Project kick-off: six-axis industrial robot arm

Builders of machine-tool cells keep asking us for a floor-mounted six-axis arm that loads lathes and mills and moves parts between them. They compare data sheets and buy a few at a time, so the arm must do what its sheet says and be serviced by ordinary fitters. We plan 200 a year at a middle price. Shorter and longer versions should follow with few new pieces.

Needs:
- Payload 10 kg, its centre up to 120 mm in front of the flange and 80 mm to the side.
- Reach 1,836 mm from the base's axis to the wrist centre.
- At least 280° of swing about the base.
- At least 160°/s on the three main axes, 340°/s on forearm roll and wrist bend, 500°/s at the flange.
- Repeatability ±0.1 mm.
- Two shifts a day, with pauses while the machine cuts.
- Under 200 kg. It must stand unbolted for transport and hang level from one crane hook.
- Dry machine hall, IP40.
- A runaway at full speed, load and reach must be stopped mechanically on the three main axes. No axis may drop when power fails.
- Position must survive six months with the power off.

It mates with:
- four M16 floor anchors on a 260 mm square;
- tools to ISO 9409-1-40-4-M6;
- our separate control cabinet with its six servo drives, on 400 V three-phase, 2.5 kW;
- a 6 mm air line at 6 bar and 24 V, 2 A tool signals, both needed at the wrist.

We have our own turning, milling, sheet-metal, welding, painting and assembly shops. Regular suppliers do forging, iron and light-metal casting, die casting, plastics and rubber moulding, extrusion, gear cutting, heat treatment, grinding, plating, spinning and circuit boards. Motors, gearboxes and bearings may be bought.

**Design reasoning**

**What the load asks of each axis**

1. The worst pose is stretched out level. With the flange 1.75 m from the shoulder axis, the payload alone makes 10 × 9.81 × 1.75 = 172 N m there. With the arm's own mass and the load 120 mm out, I estimate 709 N m at axis 2 and 235 N m at axis 3. At the wrist the load's lever is √(245² + 80²) = 258 mm, so 25 N m, or about 28 with the tilting head.

**Where the reach comes from**

2. The shoulder stands 210 mm forward of axis 1. Lower arm and forearm are 800 mm each, and the forearm lies 205 mm above the elbow axis: 210 + 800 + √(800² + 205²) = 1,836 mm. A shoulder on axis 1 would need longer links: the flange's lever grows from 1.75 to 1.96 m, and axis 2's moment with it to nearly 800 N m, above its drive's 784.

3. The 205 mm offset lets axis 4 pass over the elbow drive. In line, it would run into that drive's motor, 110 mm square.

**Turning the base without winding up the cables**

4. A motor on axis 1 would push the cables outside, where 320° round a 260 mm barrel drags 726 mm of harness. I put the motor 105 mm off the axis and buy a hollow cycloidal reducer. A 24-tooth pinion drives an 81-tooth gear, then 36.75:1, in all 124:1. The cables rise through a 40 mm sleeve. About 0.6 m of them takes ±160°, or 267° a metre, and the cable is made for 360°.

5. The reducer's bearings carry the whole arm. They allow 2,450 N m of tilt. I estimate 2,370 when axis 2 starts at full reach while axis 1 swings at full speed. The controller must ease the ramps when both axes are near full speed.

**Driving shoulder and elbow**

6. Both motors lie on their axes and drive solid cycloidal reducers directly, without a belt or an extra gear.

| Axis | Needed, N m | Rated / peak, N m | Rating set by (rounded down) |
|---|---|---|---|
| 1 | acceleration only | 470 / 1,225 | motor: 4.8 × 124 × 0.8 |
| 2 | 709 | 784 / 1,960 | reducer |
| 3 | 235 | 320 / 710 | motor: 3.2 × 126 × 0.8 |
| 4 | 28 | 39 / 98 | drive train |
| 5 | 28 | 34 / 74 | drive train |
| 6 | 8 | 11 / 33 | drive train |

A larger reducer does not fit the 200 mm shoulder head, whose wall is already about 4 mm round the flange. Each motor has a spring-applied brake; on axis 2 it holds 10 × 141 = 1,410 N m.

**Arms that can change length**

7. The lower arm is an aluminium extrusion, 168 × 110 mm with three cells. A casting would need a long core and a new pattern for each length; the extrusion needs another saw cut. Six M12 at 55 kN hold it to the shoulder disc by friction. Their radii add up to 361 mm, so the joint slips at 0.15 × 55 × 361 = 2,980 N m, above the 1,960 peak. A 5 mm steel plate spreads their load on the soft wall.

8. The forearm is a 100 mm tube with an 80 mm bore, bored out to a 5 mm wall behind its end threads. At 560 N m that wall sees about 17 MPa (section modulus 33,800 mm³).

**A wrist with room for leads**

9. Motors 5 and 6 could sit at the elbow and drive through concentric shafts, but these would fill the 36 mm bore of axis 4, which must still pass the tool's lead and the air hose. I put both in the wrist box. They weigh 2 kg and load axis 2 with about 27 N m.

10. Axes 4 to 6 use strain-wave units with crossed-roller bearings, for low backlash in little room. Toothed belts join them to their motors, and slotted motor plates set the tension. Unit 4's bearing carries the forearm: it allows 580 N m, against an estimated 560 at axis 3's peak torque.

11. Axis 6 is driven through a shaft on axis 5 and a pair of mitre gears. It therefore turns when axis 5 does, and the controller cancels that.

**Stopping a runaway**

12. Hard stops would pass the shock to the reducers, so the stops give way. On axis 1 a 30 mm pin of ductile steel bends. Axes 2 and 3 crush aluminium honeycomb of 55 MPa. At the shoulder 44 × 18 mm gives 43.6 kN, or 3,530 N m at 81 mm: above the drive's peak, so ordinary contact does no harm. In a crash it also exceeds the 2,980 N m at which the arm's screws slip, so two 10 mm dowels back them up. At the elbow 30 × 20 mm gives 33 kN, or 1,580 N m at 48 mm. The buffers there are 20 mm thick: at 16 mm they would take 220 J, 14 J less than a crash brings while drive and weight push on.

**Carrying power, signals and air**

13. One conduit runs outside from turret to elbow with the power trunk, signal trunk, air hose and an earth lead. Plugs in the elbow split the trunks. Each kind of lead has its own housing, so a 24 V plug cannot enter a 400 V socket. A 0.64 m length, coiled in the forearm, takes axis 4's ±195° at 305° a metre.

14. A 2.6 Ah lithium cell behind a small cover keeps the encoders counting: 2.6 / 0.0003 = 8,700 hours.

**Making, at 200 a year**

- Base and turret: sand-cast ductile iron. The mass is welcome low down, and this volume pays for patterns but not for dies. Walls have 1.1° of draft.
- Turret band, elbow housing, wrist box, tilt body: sand-cast A356, which is light; the arm lifts all but the band. Seats that must be square or meet are machined together.
- Lower arm: 6063-T6 extrusion, sawn and milled.
- Forearm tube, hub, nose ring, motor adapters: turned 6061-T6.
- Pinion and centre gear: 16MnCr5, hobbed and case-hardened.
- Shoulder disc, trunnion, wrist shafts, tool flange: C45, with the seal tracks of trunnion and shafts hardened.
- Flat covers and motor plates: laser-cut sheet.
- Wrist covers: moulded ABS. One shape serves both sides, so one mould makes 400 a year.
- Bought: motors, reducers, belts, mitre gears, bearings, seals, buffers, connectors, warning sign.

**Assembly**

1. Bolt band and reducer 1 under the turret, lower them on the base, and screw up through the deck from below. Fit the floor cover.
2. Fit motor 1, reducer 2, the shoulder stop and motor 2.
3. Bolt on disc, lower arm and elbow stop, then the elbow with reducer 3 and its motor.
4. Join tube, hub and unit 4, bolt them into the elbow from behind, and add nose ring and belt 4.
5. Pull the wrist's leads through the tube, then mount wrist box, tilt body and unit 5. Plug in motors 5 and 6 before the cheek closes the box.
6. Add trunnion, unit 6 and tool flange, and tension the belts.
7. Pull the rest of the harness and plug it in, grease, close the covers, set the zeros.

For service, elbow plugs and belt 4 are behind one cover, and the wrist belts behind one each. The air hose runs uncut through belt 4, so a fitter must draw it out to renew the belt; a hose coupling in the elbow would mend that, but isn't in the model yet. Units 4 and 6 are packed with grease at assembly; the other gear rooms have ports.

**Check against the brief**

- Payload and its offset: by estimate met at rest on every axis, as the table shows. Axis 2 uses 90% of its rating, too close for estimated masses: weigh the links and add up again; if it is over, the elbow must lose mass. The arm cannot cycle without pause at full reach, load and speed together. Whether the machine's pauses suffice stays open until the mean torque of a loading cycle is worked out.
- Reach: met, 1,836 mm.
- Swing: met, 320°.
- Speeds: met, 180°/s or more on the main axes (160 asked), 380°/s on axes 4 and 5 (340), 600°/s at the flange (500). The motors allow 4,000 / 126 × 6 = 190, 6,000 / 83.3 × 6 = 432 and 6,000 / 50 × 6 = 720°/s.
- Repeatability: to be tested. The first gear pair's play of 0.16 mm alone gives about 0.1 mm in all at the outstretched flange; the reducers' lost motion has to be added from their data.
- Two-shift life: to be tested. The bearings of axes 1 and 4 run at 97% of their allowed tilt in the worst case. Redo that estimate with the weighed masses, and work out gear and bearing life.
- Mass: adding up the links gives about 172 kg, which is under 200; to be weighed. Until then the data sheet says 172 kg.
- Standing and lifting: to be tested. By my estimate both work in the transport pose only (axis 2 back 34°, axis 3 down 80°). The centre of mass is then 101 mm inside the foot's front edge and plumb below one M12 hoist ring. In other poses it can tip. The brakes hold the transport pose without current, so a sign glued beside the power socket allows the cabinet to be plugged in only while the anchors are tight.
- IP40: to be tested.
- Runaway: not sure on axis 3, missed on axes 1 and 2. I estimate 705, 458 and 102 J on axes 1 to 3, against stops for 800, 700 and 276 J. They must be renewed after a crash. A drive that still pushes at its peak adds 1,225 × 0.227 = 278 J on axis 1 and 1,960 × 0.227 = 445 J on axis 2 over the 13° in which their stops yield, and 710 × 0.175 = 124 J on axis 3 over its 10°. A falling arm adds 709 × 0.227 = 161 J on axis 2 and 235 × 0.175 = 41 J on axis 3, which makes 983, 1,064 and 267 J in all. On axis 3 that leaves 9 J, 3% on an estimate. Before release the pin of axis 1 and the buffers of axes 2 and 3 must therefore be made to yield over a longer way. Drive and weight push on meanwhile, so the shoulder needs 458 / (3,530 − 1,960 − 709) = 0.53 rad, or 30°; this costs swing, most of it there, and the base has 40° to spare. The model doesn't have this yet: its stops still yield over the short way.
- No drop: met, a brake on every axis. On axes 2 to 6 they hold 1,410, 1,260, 108, 104 and 16 N m, against 709, 235, 28, 28 and 8.
- Position memory: met, about 12 months with a fresh cell.
- Floor, tool, air and signal interfaces: met, with 18 mm anchor holes on a 260 mm square, four M6 on a 40 mm circle, and a 6 mm air line and 24 V, 2 A socket at the wrist.
- 2.5 kW supply: to be tested. The motors' ratings add up to 5.7 kW, so it can hold only as an average. Work that out for the same cycle; if it is over, the controller must cap the drives' joint power.
- Other lengths: met. Lower arm, tube, conduit and leads change; a longer arm must carry less.
- Price: not costed; bought parts and shop hours must be added up.

design.py (build123d, millimetres) builds the pieces and their assembly, and ends with product, the parts list, where each made piece names the folder of its shop programs. Its other words: bodies: what moves as one, the first standing still; joins: how the copies of a body hold; joints: a tree, each at 0 in the pose drawn; couples: gears, screws, belts and cables; cables: drawn only; order: each copy with the way it comes from, and how far; show: about six seconds of the product at work; stands: false if it is held, hung or bolted down; mounted: what a wall, door or bench holds; carries: the load of its use; yearly: how many are made in a year; spec: the ratings, loads, sizes and flows of such a product; drives: what moves each axis; tools: tool points with their payload. Part 1 of 5:

FILE: design.py
"""Six-axis industrial robot arm: 10 kg payload, 1836 mm reach to the wrist centre."""
import functools
import math
from dataclasses import dataclass

from build123d import *


# ---------------------------------------------------------------- axes
SHOULDER_OFFSET, SHOULDER_HEIGHT = 210, 430
LOWER_ARM, ELBOW_OFFSET, FOREARM, HAND = 800, 205, 800, 125
SHOULDER = Pos(-SHOULDER_OFFSET, 0, SHOULDER_HEIGHT)
ELBOW = SHOULDER * Pos(0, 0, LOWER_ARM)
WRIST = ELBOW * Pos(-FOREARM, 0, ELBOW_OFFSET)
FLOOR = Pos(0, 0, 0)

DRAFT = 1.1  # degrees, on all sand castings
LEAN = math.tan(math.radians(DRAFT))
FIT, WIDE_FIT = 0.04, 0.12  # a spigot's clearance, off the shaft; that of a large one in a milled bore
CLOSE_FIT = 0.02  # of each of the three pilots between a main motor and its reducer: together 0.03 off centre at most
DOWEL_FIT = 0.02  # a dowel's hole is reamed so much under where it is pressed, and so much over where it slips
SLOT_FLOAT = 1  # a dowel that clocks a piece about its pilot or first dowel stands in a slot, with so much room along the line of centres
LEAD = 0.5  # lead-in chamfer
EDGE_BREAK = 0.3  # on the cut edges of pieces that are too large to tumble
PITCH = {3: 0.5, 4: 0.7, 5: 0.8, 6: 1, 8: 1.25, 10: 1.5, 12: 1.75, 32: 1.5, 40: 1.5}
TAP_DRILL = {3: 2.5, 4: 3.3, 5: 4.2, 6: 5, 8: 6.8, 10: 8.5, 12: 10.2, 32: 30.5, 40: 38.5}
CLEAR = {3: 3.4, 4: 4.5, 5: 5.5, 6: 6.6, 8: 9, 10: 11, 12: 13.5}
KEYS = {8: (3, 1.4), 10: (3, 1.4), 11: (4, 1.8), 14: (5, 2.3)}  # DIN 6885, by shaft: the square key's side, and the depth of the hub's keyway
UP = (Align.CENTER, Align.CENTER, Align.MIN)
CUT, KEEP = Mode.SUBTRACT, Mode.INTERSECT


# ---------------------------------------------------------------- features
def face_x(x, y=0, z=0, way=1):
    """A work plane that looks along x; its own x points up."""
    return Plane((x, y, z), x_dir=(0, 0, 1), z_dir=(way, 0, 0))


def face_y(y, x=0, z=0, way=1):
    return Plane((x, y, z), x_dir=(1, 0, 0), z_dir=(0, way, 0))


def face_z(z, x=0, y=0, way=1):
    return Plane((x, y, z), x_dir=(1, 0, 0), z_dir=(0, 0, way))


def side(y):
    """The plane at y on which a sketch has the piece's own x and z."""
    return Plane.XZ.offset(-y)


def polar(r, angle, centre=(0, 0)):
    return centre[0] + r * math.cos(math.radians(angle)), centre[1] + r * math.sin(math.radians(angle))


def circle_of(pcd, count, start=0):
    return [polar(pcd / 2, start + 360 * k / count) for k in range(count)]


def on_flank(normal, reach, lever):
    """A point of the flank that lies reach from an axis, lever along it."""
    return polar(lever, normal + 90, polar(reach, normal))


def key_seat(shaft):
    """A key's width; then its underside, its top and the hub's keyway, from the axis."""
    width, depth = KEYS[shaft]
    keyway = shaft / 2 + depth
    return width, keyway - 0.3 - width, keyway - 0.3, keyway


def corners_of(width, height, centre=(0, 0)):
    return [(centre[0] + i * width / 2, centre[1] + j * height / 2) for i, j in ((1, 1), (-1, 1), (-1, -1), (1, -1))]


@dataclass
class Holes:
    """Like holes at points of a face. With thread (its depth) d is the thread's size, and fine its pitch if not coarse; sink is a counterbore (d, depth)."""
    on: Plane
    points: list
    d: float
    depth: float
    thread: float = 0
    sink: tuple = (0, 0)
    ream: bool = False
    fine: float = 0

    @property
    def pitch(self):
        return self.fine or PITCH[self.d]

    @property
    def tap_drill(self):
        return self.d - self.fine if self.fine else TAP_DRILL[self.d]

    def places(self, below=0):
        return [Location(self.on) * Pos(u, v, -below) for u, v in self.points]

    def seats(self, above=0):
        """Where the screw heads bear."""
        return self.places(self.sink[1] - above)

    def from_behind(self):
        """The same through holes, entered from the other side."""
        far = self.on.offset(-self.depth)
        return Holes(Plane(far.origin, x_dir=far.x_dir, z_dir=-far.z_dir), [(u, -v) for u, v in self.points], self.d, self.depth)

    def threads(self):
        return [{"male": False, "d": self.d, "pitch": self.pitch, "from": list(a.position), "to": list(b.position)}
                for a, b in zip(self.seats(), self.places(self.thread))]


def tapped(on, points, size, thread, through=False, sink=(0, 0)):
    return Holes(on, points, size, thread if through else thread + 2 * PITCH[size], thread, sink)


def grease_port(on, depth, sink=(0, 0)):
    """M10 x 1 for a DIN 906 plug; the tap drill runs on to the grease."""
    return Holes(on, CENTRE, 10, depth, min(depth, 12), sink, fine=1)


def drill(*sets):
    for holes in sets:
        steps = [(holes.d, holes.thread), (holes.tap_drill, holes.depth)] if holes.thread else [(holes.d, holes.depth)]
        for d, depth in [holes.sink, *steps]:
            if d:
                with Locations(*holes.places(depth)):
                    Cylinder(d / 2, depth, align=UP, mode=CUT)


def chamfered(profile):
    """The (diameter, z) corners of a turned profile; a third number breaks that corner."""
    out = []
    for k, (d, z, *edge) in enumerate(profile):
        for other in (profile[k - 1], profile[(k + 1) % len(profile)]) if edge else ():
            run = math.hypot((other[0] - d) / 2, other[1] - z)
            out.append((d + (other[0] - d) * edge[0] / run, z + (other[1] - z) * edge[0] / run))
        if not edge:
            out.append((d, z))
    return out


def outline(points, radius=0):
    """A polygon with rounded corners; a point's third number is its own radius."""
    area = sum(a[0] * b[1] - a[1] * b[0] for a, b in zip(points, [*points[1:], points[0]]))
    with BuildSketch() as sketch:
        Polygon(*[p[:2] for p in points][::1 if area > 0 else -1], align=None)
        for u, v, *own in points:
            if r := own[0] if own else radius:
                fillet(sketch.vertices().sort_by_distance((u, v, 0))[0], r)
    return sketch.sketch


def rounded(width, height, radius, centre=(0, 0)):
    return outline(corners_of(width, height, centre), radius)


def tangent_angle(a, b):
    """The direction of the outward normal of the line that touches circles a and b (u, v, r), going anticlockwise."""
    return math.degrees(math.atan2(b[1] - a[1], b[0] - a[0]) - math.acos((a[2] - b[2]) / math.dist(a[:2], b[:2])))


def wrapped(*circles):
    """The outline of a cord drawn anticlockwise round circles (u, v, r)."""
    normals = [tangent_angle(a, b) for a, b in zip(circles, [*circles[1:], circles[0]])]
    with BuildSketch() as sketch:
        with BuildLine():
            for k, (u, v, r) in enumerate(circles):
                start, after = normals[k - 1], circles[(k + 1) % len(circles)]
                if r:
                    ThreePointArc(*[polar(r, start + part * ((normals[k] - start) % 360), (u, v)) for part in (0, 0.5, 1)])
                Line(polar(r, normals[k], (u, v)), polar(after[2], normals[k], after))
        make_face()
    return sketch.sketch


def turn(profile, on=Plane.XY, mode=Mode.ADD):
    half = Plane(on.origin, x_dir=on.x_dir, z_dir=-on.y_dir) * outline([(d / 2, z) for d, z in chamfered(profile)])
    revolve(half, Axis(on.origin, on.z_dir), mode=mode)


def barrel(d, start, end, on=Plane.XY, mode=Mode.ADD):
    with Locations(on.offset(start)):
        Cylinder(d / 2, end - start, align=UP, mode=mode)


def bore(on, steps):
    """A stepped bore (diameter, depth) into a face, with a lead-in at each step."""
    profile, top = [(0, 0)], 0
    for d, depth in steps:
        profile += [(d + 2 * LEAD, -top), (d, -top - LEAD), (d, -depth)]
        top = depth
    turn([*profile, (0, -top)], on, CUT)


def dowel_slot(d):
    """The slot for a dowel; it runs along x."""
    with BuildSketch() as sketch:
        SlotCenterToCenter(SLOT_FLOAT, d + FIT)
    return sketch.sketch


def slab_x(sketch, start, end, mode=Mode.ADD):
    extrude(Plane.YZ.offset(start) * sketch, end - start, dir=(1, 0, 0), mode=mode)


def slab_y(sketch, start, end, mode=Mode.ADD):
    extrude(side(start) * sketch, end - start, dir=(0, 1, 0), mode=mode)


def slab_z(sketch, start, end, mode=Mode.ADD):
    extrude(Plane.XY.offset(start) * sketch, end - start, dir=(0, 0, 1), mode=mode)


def drafted(on, sketch, length, mode=Mode.ADD, angle=DRAFT):
    """An extrusion from a parting plane that narrows by the draft; a negative length goes behind the plane."""
    face = (on * sketch).face()
    way = on.z_dir * math.copysign(1, length)
    body = Solid.extrude(face, way * abs(length))
    walls = [f for f in body.faces() if abs(f.normal_at().dot(way)) < 0.5]
    add(body.draft(walls, Plane(on.origin, z_dir=way), angle), mode=mode)


def block(xs, ys, zs, mode=Mode.ADD):
    with Locations((xs[0], ys[0], zs[0])):
        Box(xs[1] - xs[0], ys[1] - ys[0], zs[1] - zs[0], align=Align.MIN, mode=mode)


CENTRE = [(0, 0)]

# ---------------------------------------------------------------- bought drives
@dataclass(frozen=True)
class Servo:
    """An AC servo motor with brake and encoder: flange face at z = 0, shaft toward -z, connectors toward +x."""
    frame: float
    length: float
    spigot: float
    pcd: float
    screw: float
    flange: float
    shaft: float
    reach: float

    @property
    def bolts(self):
        return circle_of(self.pcd, 4, 45)

    @property
    def holes(self):
        return Holes(face_z(self.flange), self.bolts, CLEAR[self.screw], self.flange)


SERVO_LONG = Servo(110, 213, 95, 130, 8, 12, 19, 55)
SERVO_SHORT = Servo(110, 195, 95, 130, 8, 12, 19, 55)
SERVO_4 = Servo(60, 126, 50, 70, 4, 6, 14, 30)
SERVO_5 = Servo(60, 116, 50, 70, 4, 6, 11, 30)
SERVO_6 = Servo(40, 122, 30, 46, 4, 6, 8, 25)
SPIGOT_HEIGHT = 3
POWER_BOX, ENCODER_CAP = 80, 68  # the power connector's place along a 110 frame; the encoder cap's diameter
MOTOR_KEY, MOTOR_KEYWAY = 6, 12.3  # DIN 6885 on a 19 mm shaft: width, and the keyway's floor from the axis


@dataclass(frozen=True)
class Cycloid:
    """A solid cycloidal reducer: the case flange's seat at z = 0, the output toward +z."""
    spigot: float
    spigot_length: float
    flange: float
    nose: float
    output: float
    face: float
    seal: tuple
    case_pcd: float
    case_screw: float
    output_pcd: float
    output_count: int
    thickness: float = 16

    @property
    def o_ring(self):
        return self.spigot - 5, 3

    @property
    def case_holes(self):
        return Holes(face_z(self.thickness), circle_of(self.case_pcd, 16, 11.25), CLEAR[self.case_screw], self.thickness)

    @property
    def output_holes(self):
        return tapped(face_z(self.face), circle_of(self.output_pcd, self.output_count, 180 / self.output_count), 10, 17)

    @property
    def grease_outlet(self):
        """Grease comes in on the motor's side, and leaves here when it has passed through the gear."""
        return grease_port(face_z(self.face), 9)


REDUCER_2 = Cycloid(157, 38, 189, 25, 120, 31, (120, 140, 8), 174, 8, 98, 12)  # size 80
REDUCER_3 = Cycloid(136, 28, 159, 24, 110, 32, (110, 125, 7), 147, 6, 68, 8)  # size 42
OUTPUT_DOWEL = Holes(face_z(REDUCER_3.face), [(0, -47)], 8 - DOWEL_FIT, 10, ream=True)
INPUT_GEAR, INPUT_WEB = 30, 7
INPUT_SEAL, BONDED_SEAL, END_CAP = (INPUT_GEAR, 47, 7), (6.7, 10, 1), (28, 4)
# O-rings, as bore and cord: those on a spigot are squeezed 18 to 20%, those in a face 25%
CASE_RING, SLEEVE_RING, FACE_RING, DECK_RING = (194, 3), (48, 2), (104, 2), (162, 2)
CASE_RING_Z, SPIGOT_RING_Z, GROOVE_DEPTH = 203, -8, 1.5


def ring_groove(size):
    """Inner and outer diameter of an O-ring's groove in a face."""
    return size[0] - 1, size[0] + 5


# Hollow cycloidal reducer, size 100, at its height above the floor. Its bearings allow 2450 N m of tilt; its ring of bolts leaves a gap for the pinion
DECK, CASE_FLANGE, CASE_TOP, HUB_TOP = 147, (175, 195), 220, 233
CARRIER_D, CASE_D, CASE_PILOT, CASE_FLANGE_D, CENTRE_HUB_D, CENTRE_BORE = 176, 200, 199, 250, 84, 48
CARRIER_PCD, CASE_PCD = 142, 233
CARRIER_BOLTS, CASE_BOLTS, CENTRE_BOLTS = circle_of(CARRIER_PCD, 9, 180), circle_of(CASE_PCD, 16, 90 + 11.25)[1:-1], circle_of(70, 6)
CARRIER_TAPS = tapped(face_z(DECK, way=-1), CARRIER_BOLTS, 12, 20)
CARRIER_DOWEL = Holes(CARRIER_TAPS.on, circle_of(CARRIER_PCD, 1), 8 - DOWEL_FIT, 12, ream=True)
CASE_HOLES = Holes(face_z(CASE_FLANGE[0], way=-1), CASE_BOLTS, CLEAR[10], CASE_FLANGE[1] - CASE_FLANGE[0])
CENTRE_TAPS = tapped(face_z(HUB_TOP), CENTRE_BOLTS, 5, 10)

# Sealed hollow strain-wave unit, size 32: fixed face at z = 0. Its bearing allows the forearm a tilting moment of 580 N m
UNIT_4_HUB, UNIT_4_FLANGE, UNIT_4_PILOT, UNIT_4_SHAFT, UNIT_4_BORE = 110, 142, 70, 52, 36
UNIT_4_STUB, UNIT_4_BACK, UNIT_4_FACE, UNIT_4_NOSE = 9.5, 31, 46, 10
UNIT_4_TAPS = tapped(face_z(0, way=-1), circle_of(100, 16, 11.25), 5, 10)
UNIT_4_HOLES = Holes(face_z(UNIT_4_BACK, way=-1), circle_of(132, 12), CLEAR[5], UNIT_4_FACE - UNIT_4_BACK)
UNIT_4_INPUT = tapped(face_z(-UNIT_4_STUB, way=-1), circle_of(44, 4, 45), 3, 7)


@dataclass(frozen=True)
class Cup:
    """A cup strain-wave unit with its crossed-roller bearing: the output face at z = 0, the input toward +z."""
    flange: float
    body: float
    output: float
    pilot: float
    end: float
    case_pcd: float
    case_screw: float
    output_pcd: float
    output_count: int
    output_screw: float
    seat: float = 32
    back: float = 38
    wave: tuple = (24, 40)

    @property
    def bolts(self):
        return circle_of(self.case_pcd, 6, 30)

    @property
    def output_holes(self):
        return tapped(face_z(0, way=-1), circle_of(self.output_pcd, self.output_count), self.output_screw, 9)


UNIT_5 = Cup(93, 72, 50, 56, 41, 82, 5, 32, 8, 6)  # size 20
UNIT_6 = Cup(79, 62, 38, 48, 45, 71, 4, 27, 6, 5)  # size 17
WAVE_BORE = 11
WRIST_BEARING, CENTRE_BEARING, TILT_BEARING = (12, 24, 6), (55, 72, 9), (40, 52, 7)  # 6901, 61811, 61808
CIRCLIP_GROOVE = (25.2, 1.3)  # DIN 472 for a 24 mm bore
SEAL_1, SLEEVE_SEAL, SEAL_4 = (CASE_D, 230, 13), (45, 60, 7), (105, 120, 7)
SEAL_5, TRUNNION_SEAL, SEAL_6 = (72, 85, 7), (40, 52, 5), (70, 80, 5)
SHAFT_SEAL = (15, 25, 4)  # between each grease room of the wrist and its belt

# The stop block ends the range of axis 1, the conduit fittings the backward range of axes 2 and 3.
RANGE_1, RANGE_2, RANGE_3, RANGE_5 = (-160, 160), (-160, 70), (-80, 145), (-135, 135)
OVERTRAVEL_1, OVERTRAVEL, OVERTRAVEL_5 = 2, 1.5, 3  # from the end of a range to its buffer
# The stops of axes 1 to 3 hold their drives' peak torque unharmed. In a crash at full speed, reach and load they give way below their reducers'
# shock torque, and are then renewed: the dog bends (800 J in 13 degrees), and the buffers crush (700 J in 13 degrees, 276 J in 10).
SHOULDER_BUFFER, ELBOW_BUFFER, CRUSH_STRENGTH = (33, 44, 18), (20, 30, 20), 55  # thickness, length, height; MPa

# ---------------------------------------------------------------- base, about axis 1 at the floor
FOOT, FOOT_CORNER, FOOT_TOP = 300, 25, 19
ANCHOR_PAD, ANCHOR_TOP = 46, 22
PLATE_THICKNESS, COVER_THICKNESS = 3, 2
BARREL_R, BARREL_TOP, ROOM_R, ROOM_TOP = 130, 193, 122, 128
ROOM_RELIEF = (2, 22)  # the room is so much wider above this height
BOX_FACE, BOX_HALF, BOX_Z, BOX_CORNER, BOX_RIM, BOX_WALL = 173, 90, (9, 162), 12, 14, 11
HATCH_FACE, HATCH_TOP, HATCH_MID, HATCH_SIZE = -139, 91, 66, (94, 48)
HATCH_BOSS = [(-88, -94), (-48, -141, 4), (48, -141, 4), (88, -94)]
BATTERY_POCKET = (68, 44, 21)  # with room for a finger above and below the cell
POCKET_BACK = HATCH_FACE + BATTERY_POCKET[2] + 12  # the inner face of the boss behind it
STOP_X, STOP_HALF, STOP_Z = (143, 166), 30, (203, 223)
NIPPLE_Z, GAUGE_SEAT_Z, GALLERY_R = 121, 101, 95
DATUM_DEPTH, DATUM_NOTCHES = 1.5, [(0, 104, 10), (-100, 14, FOOT_TOP)]  # in the foot's edge: middle, width, height
SLEEVE_BORE, SLEEVE_SEAT, SLEEVE_PRESS, SLEEVE_TRACK = 40, 44, 0.04, (112, 126)  # the seal runs on the hardened track
SLEEVE_1 = [(SLEEVE_BORE, -15, 1), (SLEEVE_SEAT + SLEEVE_PRESS, -15, LEAD), (SLEEVE_SEAT + SLEEVE_PRESS, 0), (56, 0, LEAD), (56, 3), (SLEEVE_SEAL[0], 3),
            (SLEEVE_SEAL[0], SLEEVE_TRACK[1], 1), (SLEEVE_BORE, SLEEVE_TRACK[1], 1)]
WELL = [(CASE_FLANGE_D + 2, 29), (SEAL_1[1], 42), (CARRIER_D, BARREL_TOP - DECK), (56.2, BARREL_TOP - DECK + 3), (SLEEVE_SEAT, BARREL_TOP - ROOM_TOP)]
DECK_RINGS = [(SLEEVE_RING, face_z(DECK - 3)), (FACE_RING, face_z(DECK)), (DECK_RING, face_z(DECK))]  # under the sleeve, and to both sides of the deck screws
BOX_MID = sum(BOX_Z) / 2
PLATE_FACE = Plane.YZ.offset(BOX_FACE).shift_origin((BOX_FACE, 0, BOX_MID))
PLATE_BOLTS = [*corners_of(159, 137), (0, 69.5), (0, -69.5), (82, 0), (-82, 0)]
HATCH = face_y(HATCH_FACE, 0, HATCH_MID, -1)
HATCH_BOLTS = corners_of(79, 32)
BOARD_SIZE, BOARD_BOLTS, BOARD_THICKNESS, STANDOFF = (84, 38), corners_of(76, 30), 1.6, 10
BOARD_PLUGS = {"panel": (19, -8), "battery": (-26, -8), "encoder 1": (-26, 9), "encoder 2": (-9, 9), "arm": (13, 9)}
BOARD_AT = (-30, -28)  # on the back of the connector plate, with which it comes out
# The clip grips the harness ahead of a free loop, so that 0.6 m of it take the twist of axis 1; its screw faces the connector plate's opening
CLIP_BORE, CLIP_BAND, CLIP_TAIL, CLIP_AT = 32, (3, 15), 32, (-75, 35, 76)  # band: thickness and width
BRACKET = (30, 5, 24)  # steel angle: legs, wall, length
BRACKET_AT = face_y(CLIP_AT[1], CLIP_AT[0] - CLIP_BORE / 2 - CLIP_BAND[0] - BRACKET[1], ROOM_TOP)
BRACKET_BOLTS = [(16, -6), (16, 6)]
BRACKET_HOLES = {
    "deck": Holes(face_y(BRACKET[1]), BRACKET_BOLTS, CLEAR[5], BRACKET[1]),
    "clip": tapped(face_x(BRACKET[1], ROOM_TOP - CLIP_AT[2] - CLIP_TAIL), CENTRE, 5, BRACKET[1], True),
}
FLOOR_RECESS = [(270, 5)]
FLOOR_SEAT = face_z(FLOOR_RECESS[0][1], way=-1)
FLOOR_COVER_HOLES = Holes(face_z(COVER_THICKNESS), circle_of(256, 6), CLEAR[4], COVER_THICKNESS)
STOP_BOLTS, SHEAR_PIN = [(0, -18), (0, 18)], (16, 28)  # the pin takes the blow
STOP_SEAT = face_z(STOP_Z[0], sum(STOP_X) / 2)
DECK_SLOT, DECK_SLOT_DEPTH = face_z(DECK, *CARRIER_DOWEL.points[0]), 10
BASE_EARTH = face_z(ROOM_TOP, 95, way=-1)  # under the deck, in reach of the connector plate's opening; its screw holds the earth lead alone
BASE_HOLES = {
    "anchor": Holes(face_z(ANCHOR_TOP), corners_of(260, 260), 18, ANCHOR_TOP, sink=(34, 2)),  # for M16 anchors
    "deck": Holes(face_z(ROOM_TOP, way=-1), CARRIER_BOLTS, CLEAR[12], DECK - ROOM_TOP, sink=(20, 1)),
    "bracket": tapped(face_z(ROOM_TOP, BRACKET_AT.origin.X, BRACKET_AT.origin.Y, -1), BRACKET_BOLTS, 5, 10),
    "earth": tapped(BASE_EARTH, CENTRE, 5, 11),
    "plate": tapped(PLATE_FACE, PLATE_BOLTS, 5, 11),
    "floor": tapped(FLOOR_SEAT, FLOOR_COVER_HOLES.points, 4, 10),
    "hatch": tapped(HATCH, HATCH_BOLTS, 4, 10),
    "holder": tapped(HATCH.offset(-BATTERY_POCKET[2]), [(-14, 0), (14, 0)], 3, 7),
    "battery lead": Holes(HATCH.offset(-BATTERY_POCKET[2]), CENTRE, 8, 12),
    "stop": tapped(STOP_SEAT, STOP_BOLTS, 8, 15),
    "shear pin": Holes(STOP_SEAT, CENTRE, SHEAR_PIN[0] - DOWEL_FIT, 16, ream=True),
    "gauge seat": Holes(face_y(-132, 0, GAUGE_SEAT_Z, -1), CENTRE, 0, 0, sink=(16, 2)),
    "nipple": tapped(face_y(-132, 0, NIPPLE_Z, -1), CENTRE, 8, 12, sink=(16, 2)),
    "gallery": Holes(face_y(-132, 0, NIPPLE_Z, -1), CENTRE, 5, 138 - GALLERY_R),
    "grease way": Holes(face_z(BARREL_TOP - WELL[1][1]), [(0, -GALLERY_R)], 5, BARREL_TOP - WELL[1][1] - NIPPLE_Z),
}
STOP_HOLES = Holes(face_z(STOP_Z[1] - STOP_Z[0]), STOP_BOLTS, CLEAR[8], STOP_Z[1] - STOP_Z[0], sink=(14, 8.5))
STOP_PIN_HOLE = Holes(face_z(0, way=-1), CENTRE, SHEAR_PIN[0] + DOWEL_FIT, 13.5, ream=True)
STOP_EDGE = 3
POWER_AT, SIGNAL_AT, AIR_AT, EARTH_AT = (44, 37), (44, 1), (27, -23), (62, -30)
WARNING_SIGN, WARNING_AT = (64, 36, 1), (-12, 37)  # beside the power socket
POWER_SHELL, SIGNAL_SHELL = (36.5, 29.4, 31), (28.6, 23, 22)  # circular connectors, shell sizes 20 and 14: flange, hole pitch, panel hole
PLATE_TOP = face_z(PLATE_THICKNESS)


def socket_bolts(shell, centre=(0, 0)):
    return corners_of(shell[1], shell[1], centre)


PLATE_CUTS = {
    "rim": Holes(PLATE_TOP, PLATE_BOLTS, CLEAR[5], PLATE_THICKNESS),
    "power": Holes(PLATE_TOP, [POWER_AT], POWER_SHELL[2], PLATE_THICKNESS),
    "signal": Holes(PLATE_TOP, [SIGNAL_AT], SIGNAL_SHELL[2], PLATE_THICKNESS),
    "air": Holes(PLATE_TOP, [AIR_AT], 12.5, PLATE_THICKNESS),
}
PLATE_TAPS = {
    "sockets": tapped(PLATE_TOP, socket_bolts(POWER_SHELL, POWER_AT) + socket_bolts(SIGNAL_SHELL, SIGNAL_AT), 3, PLATE_THICKNESS, True),
    "earth": tapped(PLATE_TOP, [EARTH_AT], 5, PLATE_THICKNESS, True),
}
HATCH_HOLES = Holes(face_z(COVER_THICKNESS), HATCH_BOLTS, CLEAR[4], COVER_THICKNESS)

# ---------------------------------------------------------------- band and turret, about axis 1 at the floor
BAND_Z, LOBE_UNDER, LOBE = (CASE_FLANGE[1], 250), 225, (57, -150, 30)
BAND_PAD = (84, -182)
MODULE, PINION_TEETH, WHEEL_TEETH, BACKLASH = 2, 24, 81, 0.08
MOTOR_1_Y = -MODULE * (PINION_TEETH + WHEEL_TEETH) / 2
# The dog is a ductile pin that hangs from a socket under the turret's head; a set screw enters it on its neutral axis
DOG_D, DOG_BOSS, DOG_SOCKET, DOG_REACH, DOG_SET = 30, 60, 45, 88, 16  # socket's depth, free length and set screw, from the seat
DOG_SLEEVE = (DOG_D, 40, 30)
DOG_R = (STOP_HALF + DOG_SLEEVE[1] / 2) / math.sin(math.radians(RANGE_1[1] + OVERTRAVEL_1))
DOG_SEAT = face_z(STOP_Z[0] + 1 + DOG_REACH, -round(DOG_R), way=-1)
DOG_PIN = [(0, -DOG_SOCKET), (DOG_D - FIT, -DOG_SOCKET, 1), (DOG_D - FIT, DOG_REACH, 1), (0, DOG_REACH)]
DOG_DIMPLE = Holes(face_x(-DOG_D / 2, 0, -DOG_SET, -1), CENTRE, 0, 0, sink=(8.5, 4))
BAND_DOWELS, LOBE_BOLTS = [(-104, 0), (104, 0)], [(-68, 150), (68, 150)]
BAND_HEIGHT = BAND_Z[1] - BAND_Z[0]
BAND_BORE = [(CASE_PILOT + 0.1, CASE_TOP + 1 - BAND_Z[0]), (174, BAND_HEIGHT)]
PINION_POCKET = [(58, 21), (40, 31)]
BAND_SLOT, BAND_DOWEL_DEPTH = face_z(BAND_Z[1], *BAND_DOWELS[1]), 12
BAND_HOLES = {
    "case": Holes(face_z(BAND_Z[0], way=-1), CASE_BOLTS, CLEAR[10], BAND_HEIGHT),
    "lobe": Holes(face_z(LOBE_UNDER, way=-1), LOBE_BOLTS, CLEAR[6], BAND_Z[1] - LOBE_UNDER, sink=(11, 7)),
    "dowel": Holes(face_z(BAND_Z[1]), BAND_DOWELS[:1], 8 + DOWEL_FIT, BAND_DOWEL_DEPTH, ream=True),
    "grease outlet": grease_port(face_y(BARREL_R, 0, 238), 44),
    "zero gauge": tapped(face_y(BAND_PAD[1], 0, 238, -1), [(-23, 0), (23, 0)], 5, 10),
}
TABLE_TOP, TABLE_RIDGE, TABLE_EDGE = 276, 281, 10
HEAD_R, HEAD_Y, SUPPORT_Y = 100, (-66, 70), (-40, 70)
SLOPE, UNDERSLOPE, HEEL_R, SUPPORT_EDGE, TURRET_WALL = 34, 15, 50, 9, 8
HEAD = (-SHOULDER_OFFSET, SHOULDER_HEIGHT)
SLOPE_START = polar(HEAD_R, 90 - SLOPE, HEAD)
COVER_MID = polar(192, -SLOPE, SLOPE_START)
COVER_SEAT = Plane((COVER_MID[0], 15, COVER_MID[1]), x_dir=(math.cos(math.radians(SLOPE)), 0, -math.sin(math.radians(SLOPE))),
                   z_dir=(math.sin(math.radians(SLOPE)), 0, math.cos(math.radians(SLOPE)))).offset(-1.5)
TURRET_COVER, TURRET_WINDOW, PRY_NOTCH = (196, 90, 15), (160, 58, 14), (15, 12, 4)
TURRET_COVER_HOLES = Holes(face_z(COVER_THICKNESS), [*corners_of(176, 74), (0, 37), (0, -37)], CLEAR[4], COVER_THICKNESS)
ADAPTER_D, ADAPTER_THICKNESS, ADAPTER_SPIGOT = 170, 12, 100
ADAPTER_1_SIZE, ADAPTER_1_THICKNESS, ADAPTER_1_BOSS = 114, 7, (60, 10)
MOTOR_1_FACING = (ADAPTER_1_SIZE + 40, ADAPTER_1_SIZE + 41, 25, (0, MOTOR_1_Y - 20))
ADAPTER_3_FLAT = 57
ADAPTER_2_BOLTS, ADAPTER_3_BOLTS = circle_of(149, 4), [polar(75.5, a) for a in (0, 70, 115, 245, 290)]
MOTOR_1 = face_z(TABLE_TOP + ADAPTER_1_THICKNESS, 0, MOTOR_1_Y)
MOTOR_2 = Plane((HEAD[0], -72, HEAD[1]), x_dir=(0, 0, -1), z_dir=(0, -1, 0))
CASE_2 = face_y(48, *HEAD)
HEAD_ROOM = (180, -48, 22)  # diameter, from y, to y
HEAD_NEAR = [(ADAPTER_D + 1, 6), (ADAPTER_SPIGOT, HEAD_ROOM[1] - HEAD_Y[0])]
HEAD_FAR = [(REDUCER_2.flange + 1, HEAD_Y[1] - CASE_2.origin.Y), (REDUCER_2.spigot, HEAD_Y[1] - HEAD_ROOM[2])]
TABLE_BORE = [(CENTRE_BEARING[1], 11), (SLEEVE_SEAL[1], 19), (CENTRE_BORE, TABLE_TOP - BAND_Z[1])]  # the bearing is pressed on the centre gear, and floats here with 1 to spare
STUB_D, STUB_FLANGE, STUB_LENGTH, STUB_THREAD, PORT_D = 50, (74, 5), 60, 14, 36
STUB = [(TAP_DRILL[40], 0, 1), (STUB_FLANGE[0], 0, 1), (*STUB_FLANGE, LEAD), (STUB_D, STUB_FLANGE[1]), (STUB_D, STUB_LENGTH, LEAD), (TAP_DRILL[40], STUB_LENGTH, 1)]
STUB_RELIEF = (41, STUB_LENGTH - STUB_THREAD - 4, STUB_LENGTH - STUB_THREAD)
STUB_LINER = [(31, -14, 1.2), (PORT_D - 0.3, -14, LEAD), (PORT_D - 0.3, 0), (38.3, 0), (38.3, 47.7, LEAD), (31, 47.7, 1.2)]  # between casting and fitting
STUB_HOLES = Holes(face_z(STUB_FLANGE[1]), circle_of(62, 4, 45), CLEAR[5], STUB_FLANGE[1])
TURRET_PORT, PORT_FACING = face_y(SUPPORT_Y[1] - 1, 5, 320), [(STUB_FLANGE[0] + 2, 1)]
FITTING_BEND, TURRET_FITTING, ELBOW_FITTING = 34, (90, 4), (45, 24)  # radius; angle and neck
TURRET_GLANDS = [(-85, 408), (-92, 342)]
ARM_HALF = 84
# The stop of axis 2 is sunk in the support's flank, midway between the two ends of the arm's swing; the disc's long sides meet its buffers
SHOULDER_STOP_SUNK, SHOULDER_STOP_HEIGHT, SHOULDER_STOP_BACK, SHOULDER_LEVER = 4, 28, [(178, 18), (178, -34)], 81
SHOULDER_FLANK = (RANGE_2[1] - RANGE_2[0]) / 2 + OVERTRAVEL - 90
SHOULDER_STOP = Plane(Location(face_y(SUPPORT_Y[1] - SHOULDER_STOP_SUNK, *HEAD)) * Rot(0, 0, 90 + sum(RANGE_2) / 2))
SHOULDER_STOP_HOLES = Holes(face_z(SHOULDER_STOP_HEIGHT), [(153, 3), (160, -21)], CLEAR[12], SHOULDER_STOP_HEIGHT, sink=(20, 13))
STOP_BOSS, STOP_BOSS_DEPTH = (38, 84, 14, (156, 4)), 18  # inside, round the stop's threads
HEEL_ROOM, FLOOR_POCKETS, FLOOR_POCKET_DEPTH = 102, [(42, 76, 10, (x, 14)) for x in (-68, 68)], 12  # inside the support
GAUGE_COLLAR = 40  # at the zero of axis 2 the disc's side touches the collar of a gauge pin
TURRET_UNDER = face_z(BAND_Z[1], way=-1)
TURRET_HOLES = {
    "case": tapped(TURRET_UNDER, CASE_BOLTS[:6] + CASE_BOLTS[8:], 10, 17.5),
    "open case": tapped(TURRET_UNDER, CASE_BOLTS[6:8], 10, 30, True),  # these two also bolt it to the mill's table
    "lobe": tapped(TURRET_UNDER, LOBE_BOLTS, 6, 14),
    "dowel": Holes(TURRET_UNDER, BAND_DOWELS, 8 - DOWEL_FIT, 10, ream=True),
    "motor": tapped(MOTOR_1.offset(-ADAPTER_1_THICKNESS), SERVO_LONG.bolts, 8, 18),
    "adapter": tapped(MOTOR_2.offset(-ADAPTER_THICKNESS), ADAPTER_2_BOLTS, 8, 14),
    "reducer": tapped(CASE_2, REDUCER_2.case_holes.points, 8, 16),
    "cover": tapped(COVER_SEAT, TURRET_COVER_HOLES.points, 4, 8.5, True),
    "gland": tapped(side(SUPPORT_Y[0]), TURRET_GLANDS, 32, TURRET_WALL, True, (43, 0.5)),
    "port": Holes(TURRET_PORT, CENTRE, PORT_D, TURRET_WALL + 1),
    "stub": tapped(TURRET_PORT, STUB_HOLES.points, 5, TURRET_WALL + 1, True),
    "stop": tapped(SHOULDER_STOP, SHOULDER_STOP_HOLES.points, 12, STOP_BOSS_DEPTH, True),
    "dog": tapped(face_x(DOG_SEAT.origin.X - DOG_BOSS / 2, 0, DOG_SEAT.origin.Z + DOG_SET, -1), CENTRE, 8, (DOG_BOSS - DOG_D) / 2 + 1, True),
    "zero gauge": Holes(face_y(SUPPORT_Y[1], *HEAD), [(ARM_HALF + GAUGE_COLLAR / 2, -28)], 8, 6, ream=True),
    "zero notch": Holes(face_z(TABLE_TOP), [(0, LOBE[1] - LOBE[2] + 4)], 0, 0, sink=(16, 8)),
    "fill": grease_port(face_z(HEAD[1] + HEAD_R, HEAD[0], 8), 11, (20, 1.5)),
}
GEAR_Z, WHEEL_WIDTH, PINION_WIDTH, PINION_LENGTH = 231, 16, 18, 47
WHEEL_D, PINION_D = MODULE * (WHEEL_TEETH + 2), MODULE * (PINION_TEETH + 2)
WHEEL_SEAT = (CENTRE_BEARING[0] + 0.01, 20, 28.5)  # the bearing's: diameter, from, to
WHEEL = [(CENTRE_BORE, 2, LEAD), (CENTRE_HUB_D, 2), (CENTRE_HUB_D, 0, LEAD), (WHEEL_D, 0), (WHEEL_D, WHEEL_WIDTH), (59, WHEEL_WIDTH), (59, WHEEL_SEAT[1]),
         WHEEL_SEAT[:2], (*WHEEL_SEAT[::2], LEAD), (CENTRE_BORE, WHEEL_SEAT[2], LEAD)]
WHEEL_HOLES = Holes(face_z(WHEEL_WIDTH), CENTRE_BOLTS, CLEAR[5], WHEEL_WIDTH - 2, sink=(9.5, 5.5))
WHEEL_WINDOWS = Holes(face_z(WHEEL_WIDTH), circle_of(116, 10), 25, WHEEL_WIDTH)  # they lighten the gear and pass the grease
PINION_SKIRT = (36, -2 - END_CAP[1])  # it takes the cap that shuts bore and keyway
PINION = [(SERVO_LONG.shaft, -2, LEAD), (END_CAP[0], -2), (END_CAP[0], PINION_SKIRT[1], LEAD), (*PINION_SKIRT, LEAD), (PINION_SKIRT[0], 0), (PINION_D, 0),
          (PINION_D, PINION_WIDTH), (INPUT_GEAR, PINION_WIDTH), (INPUT_GEAR, PINION_LENGTH, 1), (SERVO_LONG.shaft, PINION_LENGTH, LEAD)]
PINION_SET = tapped(face_x(-INPUT_GEAR / 2, 0, 27, -1), CENTRE, 5, 6, True)
ADAPTER_BACK, ADAPTER_1_BACK = face_z(-ADAPTER_THICKNESS, way=-1), face_z(-ADAPTER_1_THICKNESS, way=-1)
ADAPTER = [(SERVO_LONG.spigot, 0, LEAD), (ADAPTER_D, 0, 1), (ADAPTER_D, -ADAPTER_THICKNESS, LEAD), (ADAPTER_SPIGOT - CLOSE_FIT, -ADAPTER_THICKNESS), (ADAPTER_SPIGOT - CLOSE_FIT, -16, LEAD),
           (38, -16), (38, -14.5), (INPUT_SEAL[1], -14.5), (INPUT_SEAL[1], -3.5, LEAD), (SERVO_LONG.spigot, -3.5)]
ADAPTER_TAPS = tapped(Plane.XY, SERVO_LONG.bolts, 8, ADAPTER_THICKNESS, True)
ADAPTER_2_HOLES, ADAPTER_3_HOLES = (Holes(Plane.XY, bolts, CLEAR[8], ADAPTER_THICKNESS, sink=(15, 7.5)) for bolts in (ADAPTER_2_BOLTS, ADAPTER_3_BOLTS))
ADAPTER_1_END = -ADAPTER_1_THICKNESS - ADAPTER_1_BOSS[1]
ADAPTER_1 = [(SERVO_LONG.spigot, 0, LEAD), (158, 0), (158, -ADAPTER_1_THICKNESS), (ADAPTER_1_BOSS[0] - FIT, -ADAPTER_1_THICKNESS), (ADAPTER_1_BOSS[0] - FIT, ADAPTER_1_END, LEAD),
             (38, ADAPTER_1_END), *ADAPTER[6:]]
ADAPTER_1_HOLES = Holes(Plane.XY, SERVO_LONG.bolts, CLEAR[8], ADAPTER_1_THICKNESS)

# ---------------------------------------------------------------- lower arm, about axis 2
DISC_Y, DISC_R, DISC_HEEL, DISC_EDGE = (76, 96), 135, 100, 4
DISC_POCKETS, DISC_POCKET_DEPTH = [(110, 26, 11, (0, 101)), (18, 96, 8, (-70, 0)), (18, 96, 8, (70, 0))], 14  # under the arm
ARM_SEAT, ARM_SEAT_END = DISC_Y[1], DISC_R + 2  # the extrusion is faced here, in one set-up with the elbow's recess
ARM_Y, ARM_KNEE, ARM_BACK, ARM_EDGE, ARM_Z = (ARM_SEAT - 1, 205), 137, 50, 6, (-100, 873)
ARM_FACE_WALL, ARM_WALL, ARM_SIDE_WALL, ARM_CELL, ARM_WEB = 12, 7, 5, 44, 4
BACKING, SHOULDER_BACKING, ELBOW_BACKING = 5, (79, 170, 4), (79, 82, 4)  # steel plates in the middle cell spread the screws' preload
ARM_GROOVES, GROOVE_SIZE = (0.1, 0.5), (9, 2)
CAP_LID, CAP_PLUG, CAP_PLAY = 4, 14, 2  # the play takes up the extrusion's tolerance
CASE_3 = face_y(68)
DISC_RECESS = [(REDUCER_2.output, CASE_2.origin.Y + REDUCER_2.face - DISC_Y[0])]
ARM_RECESS = [(REDUCER_3.output, CASE_3.origin.Y + REDUCER_3.face - ARM_Y[0])]
ARM_BOLTS, ARM_DOWELS = [(u, v) for u in (-29, 29) for v in (-70, 0, 70)], [(0, -72), (0, 72)]
DISC_THICKNESS = DISC_Y[1] - DISC_Y[0]
DISC_HOLES = {
    "output": Holes(face_y(DISC_Y[1]), REDUCER_2.output_holes.points, CLEAR[10], DISC_THICKNESS, sink=(17.5, 10.5)),
    "arm": tapped(face_y(DISC_Y[1]), ARM_BOLTS, 12, DISC_THICKNESS, True),
    "dowel": Holes(face_y(DISC_Y[1]), ARM_DOWELS, 10 - DOWEL_FIT, 12, ream=True),
    "grease outlet": Holes(face_y(DISC_Y[1]), CENTRE, CLEAR[12], DISC_THICKNESS),
}
RING_R, WEB_Y = 91, (30, 88)
WEB = [(0, 0, RING_R), (0, 240, 12), (-60, 238.5, 12)]
# The stop of axis 3 stands on the arm under the elbow's ring; the web's two flanks meet its buffers
ELBOW_STOP, ELBOW_STOP_HEIGHT, ELBOW_STOP_FOOT, ELBOW_LEVER = face_y(ARM_Y[0], 0, LOWER_ARM, -1), 27, [(-48, -166), (-78, -166)], 48
ELBOW_FLANKS = [(tangent_angle(WEB[2], WEB[0]) - RANGE_3[0] + OVERTRAVEL, -1), (tangent_angle(WEB[0], WEB[1]) - RANGE_3[1] - OVERTRAVEL, 1)]  # normal, way along it
ELBOW_STOP_HOLES = {
    "fixing": Holes(face_z(ELBOW_STOP_HEIGHT), [(-66, -112), (-34, -129)], CLEAR[8], ELBOW_STOP_HEIGHT, sink=(14, 9)),
    "dowel": Holes(face_z(ELBOW_STOP_HEIGHT), [(-66, -131), (-61, -153)], 12 + DOWEL_FIT, ELBOW_STOP_HEIGHT, ream=True),
}
CONDUIT_D = 34.5  # corrugated polyamide, NW 29
CLAMP_Z, CLAMP_BOLTS, CLAMP_EYE = (172, 608), [(-23, 0), (23, 0)], 21.5
CLAMPS = [face_y(ARM_Y[1], 0, z) for z in CLAMP_Z]
CLAMP_HOLES = Holes(face_z(33), CLAMP_BOLTS, CLEAR[5], 33, sink=(9, 5))
# The arm's earth lead leaves the conduit between the clamps, where it lies still, through a hole under a hinged branch
BRANCH_Z, BRANCH_D, BRANCH_LENGTH, BRANCH_SPOUT, BRANCH_FOOT = CLAMP_Z[1] - 90, 41, 44, (12, 8, 30), (39, 5)  # spout: outside, bore, reach; foot: reach, thickness
BRANCH_AT, ARM_EARTH = face_y(ARM_Y[1], 0, BRANCH_Z), face_y(ARM_Y[1], -36, BRANCH_Z + 45)
BRANCH_HOLE = Holes(face_z(BRANCH_FOOT[1]), [(-31, 14)], CLEAR[5], BRANCH_FOOT[1])
CAP_BOLTS = [(u, -z) for z in (ARM_Z[0] + CAP_PLUG / 2, ARM_Z[1] - CAP_PLUG / 2) for u in (-12, 12)]
ARM_INSIDE = ARM_Y[0] + ARM_FACE_WALL
ARM_OUTLETS = [(0, 0), (0, -LOWER_ARM)]  # a drain tube reaches each reducer's grease outlet
ARM_SLOT = Plane((0, ARM_Y[0] + ARM_RECESS[0][1], LOWER_ARM - OUTPUT_DOWEL.points[0][1]), x_dir=(0, 0, 1), z_dir=(0, -1, 0))
ARM_SLOT_DEPTH = ARM_INSIDE - ARM_SLOT.origin.Y
ARM_HOLES = {
    "disc": Holes(face_y(ARM_INSIDE), ARM_BOLTS, CLEAR[12], ARM_FACE_WALL),
    "output": Holes(face_y(ARM_INSIDE, 0, LOWER_ARM), REDUCER_3.output_holes.points, CLEAR[10], ARM_FACE_WALL),
    "grease outlet": Holes(face_y(ARM_INSIDE), ARM_OUTLETS, CLEAR[12], ARM_FACE_WALL),
    "dowel": Holes(side(ARM_Y[0]), ARM_DOWELS, 10 + DOWEL_FIT, ARM_FACE_WALL, ream=True),
    "stop": tapped(ELBOW_STOP, ELBOW_STOP_HOLES["fixing"].points, 8, ARM_FACE_WALL, True),
    "stop dowel": Holes(ELBOW_STOP, ELBOW_STOP_HOLES["dowel"].points, 12 - DOWEL_FIT, ARM_FACE_WALL, ream=True),
    "access": Holes(face_y(ARM_Y[1]), [*ARM_BOLTS, *ARM_OUTLETS, *[(u, v - LOWER_ARM) for u, v in REDUCER_3.output_holes.points]], 20, ARM_WALL + 2),
    "earth": tapped(ARM_EARTH, CENTRE, 5, ARM_WALL, True),
    "branch": tapped(BRANCH_AT, BRANCH_HOLE.points, 5, ARM_WALL, True),
    "clamp": tapped(face_y(ARM_Y[1]), [(u, -z) for z in CLAMP_Z for u, _ in CLAMP_BOLTS], 5, ARM_WALL, True),
    "cap": Holes(face_y(ARM_Y[1]), CAP_BOLTS, CLEAR[5], ARM_WALL),
}
CAP_TAPS = tapped(face_y(ARM_Y[1] - ARM_WALL, 0, -CAP_PLUG / 2), [(u, 0) for u, _ in CAP_BOLTS[:2]], 5, 11)

# ---------------------------------------------------------------- elbow, about axis 3
ELBOW_X, ELBOW_R, ELBOW_KEEL, ELBOW_WALL = (-110, 95), 85, (42, 82, 22), 8.5
ROOM_FRONT, BULKHEAD, BULKHEAD_D = -88, -73, 126  # unit 4 sits in a boss of the front wall
SLANT, CHIN = 45, (120, 12)  # the back leans forward above axis 4; below this height the front leans back by this angle
AXIS_4 = face_x(ELBOW_X[0], 0, ELBOW_OFFSET, -1)
ELBOW_BACK = Plane.YZ.offset(ELBOW_X[1])
ELBOW_SLANT = Plane((ELBOW_X[1], 0, ELBOW_OFFSET), x_dir=(0, 1, 0), z_dir=(math.cos(math.radians(SLANT)), 0, math.sin(math.radians(SLANT))))
BACK_BOLTS = [(way * y, z) for y, z in ((72, 175), (61, 113), (32, 69)) for way in (-1, 1)]
SLANT_BOLTS = [(-62, 64), (0, 109), (62, 64)]
# A flat is milled in the crown, in one set-up with the seat of unit 4; a level on it sets the zero of axis 3.
LEVEL_FLAT, LEVEL_END, LEVEL_WIDTH = face_z(ELBOW_OFFSET + 80.5, -90), -74, 48
# The robot is shipped with axis 2 at 34 and axis 3 at -80, in which pose it stands unbolted. One M12 swivel hoist ring in the flat then
# lies 750 plumb above its centre of mass, and the brakes of axes 2 and 3 hold 170 and 360 N m while it hangs
HOIST_TAP = Holes(LEVEL_FLAT, CENTRE, 12, 21.5, 18.5)
MOTOR_3 = Plane((0, 21, 0), x_dir=(0, 0, -1), z_dir=(0, -1, 0))
ADAPTER_3_SEAT = MOTOR_3.offset(-ADAPTER_THICKNESS)
RING_FAR = [(REDUCER_3.flange + 2, WEB_Y[1] - CASE_3.origin.Y), (REDUCER_3.spigot, 49)]
RING_NEAR = [(ADAPTER_SPIGOT, 6)]
NOSE_SPIGOT, NOSE_STEP, NOSE_LENGTH = 148, 15, 60
FRONT_BORE = [(NOSE_SPIGOT, 3), (UNIT_4_HUB, 24), (72, BULKHEAD - ELBOW_X[0])]
BACK_FACING = (111, 2)  # inside the bulkhead, under the screws of unit 4
UNIT_4 = AXIS_4.offset(-FRONT_BORE[1][1])
NOSE_PCD, NOSE_NOTCH = 157, 6
NOSE_BOLTS = circle_of(NOSE_PCD, 4, 45)
ELBOW_PORT = face_y(WEB_Y[1], -31, 212)
ELBOW_GLAND, GLAND_BOSS = face_y(-80, 0, 143, -1), 44
BELT_PITCH, BELT_WIDTH, BELT_BACK, PITCH_LINE = 5, 9, 1.5, 0.57  # HTD 5M
SMALL_TEETH, LARGE_TEETH, BELT_PLAY = 24, 40, 0.5
GAP_DEPTH, GAP_ROOT, GAP_TIP, GAP_FLARE = 2.2, 1.6, 0.5, 6  # a pulley's groove: depth, the two radii, and each flank's angle
SMALL_D, LARGE_D = (round(teeth * BELT_PITCH / math.pi - 2 * PITCH_LINE, 2) for teeth in (SMALL_TEETH, LARGE_TEETH))

CENTRES_4, CENTRES_5, CENTRES_6 = 86.5, 257.5, 155  # belts of 335, 635 and 430 mm
MOTOR_PLATE, SLOT_TRAVEL = 4, 4
HUB_D, HUB_END, PULLEY_FLANGE, PULLEY_FROM_MOTOR, PULLEY_SET = 30, 8, (42, 1.5), 11, 4  # a motor's pulley; its set screw is in the hub, over the key
BELT_TRACK = BELT_WIDTH + 2 * BELT_PLAY  # between the flanges of a belt's two pulleys
MOTOR_TEETH_Z = (HUB_END + PULLEY_FLANGE[1], HUB_END + PULLEY_FLANGE[1] + BELT_TRACK + 1)
LARGE_PULLEY_AT = face_x(UNIT_4.origin.X + UNIT_4_STUB, 0, ELBOW_OFFSET)
LARGE_TEETH_Z = (8.5, 19.5)  # its flange keeps the belt 2 off the heads of the unit's screws
MOTOR_4 = face_x(LARGE_PULLEY_AT.origin.X + LARGE_TEETH_Z[0] + BELT_TRACK + MOTOR_TEETH_Z[0] + PULLEY_FROM_MOTOR, 0, ELBOW_OFFSET - CENTRES_4)
PLATE_4_BOLTS, PLATE_5_BOLTS, PLATE_6_BOLTS = corners_of(32, 78), corners_of(48, 82), corners_of(80, 24)
PLATE_4_SIZE, PLATE_5_SIZE, PLATE_6_SIZE = (66, 94), (66, 102), (96, 44)
# The distribution block: all plugs stand on its top, under the slanted cover, and are latching housings for crimp contacts. The contacts
# are clicked into them after the harness is pulled in, so that nothing thicker than a trunk passes the fittings
JUNCTION = ((16, 86), (-62, 62), (162, 184))
PHASE_PLUG, SIGNAL_PLUG, BRAKE_PLUG, LATCH = (40, 18, 26), (32, 14, 20), (19, 8, 20), (6, 2)  # mated: 12 poles at 5.08, 20 poles at 2.5, a row of 5 at 3
# Each kind of lead has a housing of its own, which enters no socket of another kind: 6 poles at 4.2, 6 at 3, a row of 4 at 2.5
LEAD_PLUGS = {"motor": (14, 14, 20), "encoder": (10, 9, 20), "tool": (13, 6, 20)}
LEAD_SOCKETS = [("motor 3", "motor 4", "encoder 4"), ("encoder 3", "motor 6", "motor 5"), ("tool", "encoder 6", "encoder 5")]
SOCKET_CORNER, SOCKET_PITCH = (28, -52), (24, 22)
PLUGS = {"phases": (60, 22, PHASE_PLUG), "signals": (42, 50, SIGNAL_PLUG), "brakes": (76, 50, BRAKE_PLUG),
         **{name: (SOCKET_CORNER[0] + i * SOCKET_PITCH[0], SOCKET_CORNER[1] + j * SOCKET_PITCH[1], LEAD_PLUGS[name.split()[0]])
            for i, row in enumerate(LEAD_SOCKETS) for j, name in enumerate(row)}}
EARTH_TERMINALS = {"trunk": (JUNCTION[0][0], 42, 176), "arm": (JUNCTION[0][0], 54, 176)}
JUNCTION_PAD = (48, 22, 8, (57, sum(JUNCTION[2]) / 2))
JUNCTION_BOLTS = [(JUNCTION_PAD[3][0] + u, -JUNCTION_PAD[3][1]) for u in (-13, 13)]
JUNCTION_TAPS = tapped(face_y(JUNCTION[1][1]), JUNCTION_BOLTS, 4, 12)
# A clip on a second harness bracket grips the wrist's five leads on axis 4, so that no twist reaches their plugs
LEAD_CLIP_BORE, LEAD_CLIP_TAIL = 15, 18
LEAD_CLIP_AT = face_x(JUNCTION[0][0] - BRACKET_HOLES["clip"].on.origin.Y, 0, ELBOW_OFFSET)
LEAD_BRACKET_AT = Plane((JUNCTION[0][0], LEAD_CLIP_TAIL, ELBOW_OFFSET - LEAD_CLIP_BORE / 2 - CLIP_BAND[0]), x_dir=(0, 0, -1), z_dir=(0, 1, 0))
LEAD_BRACKET_TAPS = tapped(face_x(*LEAD_BRACKET_AT.origin, -1), [(-u, v) for u, v in BRACKET_BOLTS], 5, 10)
ELBOW_HOLES = {
    "back": tapped(ELBOW_BACK, BACK_BOLTS, 4, 9.5),
    "slant": tapped(ELBOW_SLANT, SLANT_BOLTS, 4, 9.5),
    "reducer": tapped(CASE_3, REDUCER_3.case_holes.points, 6, 16),
    "adapter": tapped(ADAPTER_3_SEAT, ADAPTER_3_BOLTS, 8, 18),
    "unit": Holes(face_x(BULKHEAD - BACK_FACING[1], 0, ELBOW_OFFSET), UNIT_4_TAPS.points, CLEAR[5], 11),
    "nose": tapped(AXIS_4, NOSE_BOLTS, 3, 11),
    "level": tapped(LEVEL_FLAT, [(4, -12), (4, 12)], 4, 8),
    "hoist": HOIST_TAP,
    "plate": tapped(MOTOR_4.offset(-MOTOR_PLATE), PLATE_4_BOLTS, 5, 13),
    "port": Holes(ELBOW_PORT, CENTRE, PORT_D, 18),
    "stub": tapped(ELBOW_PORT, STUB_HOLES.points, 5, 8.5),
    "gland": tapped(ELBOW_GLAND, CENTRE, 32, 18, True),
    "junction": Holes(face_y(ELBOW_R), JUNCTION_BOLTS, CLEAR[4], ELBOW_R - JUNCTION[1][1], sink=(9, 9)),
    "fill": grease_port(face_x(-RING_R, 41, 0, -1), 43),  # it opens between adapter and reducer
}
ELBOW_COVER_HOLES = [Holes(face.offset(COVER_THICKNESS), bolts, CLEAR[4], COVER_THICKNESS) for face, bolts in ((ELBOW_BACK, BACK_BOLTS), (ELBOW_SLANT, SLANT_BOLTS))]
COVER_BEND, COVER_INSET = 2, 2
NOSE_BORE = UNIT_4_FLANGE + 2
NOSE = [(NOSE_BORE, -2.5, LEAD), (NOSE_SPIGOT - WIDE_FIT, -2.5, LEAD), (NOSE_SPIGOT - WIDE_FIT, 0), (166, 0, LEAD), (166, NOSE_STEP, 1), (158, NOSE_STEP), (158, 25), (123, NOSE_LENGTH),
        (107, NOSE_LENGTH), (107, 56), (SEAL_4[1], 56), (SEAL_4[1], 47), (NOSE_BORE, 33)]
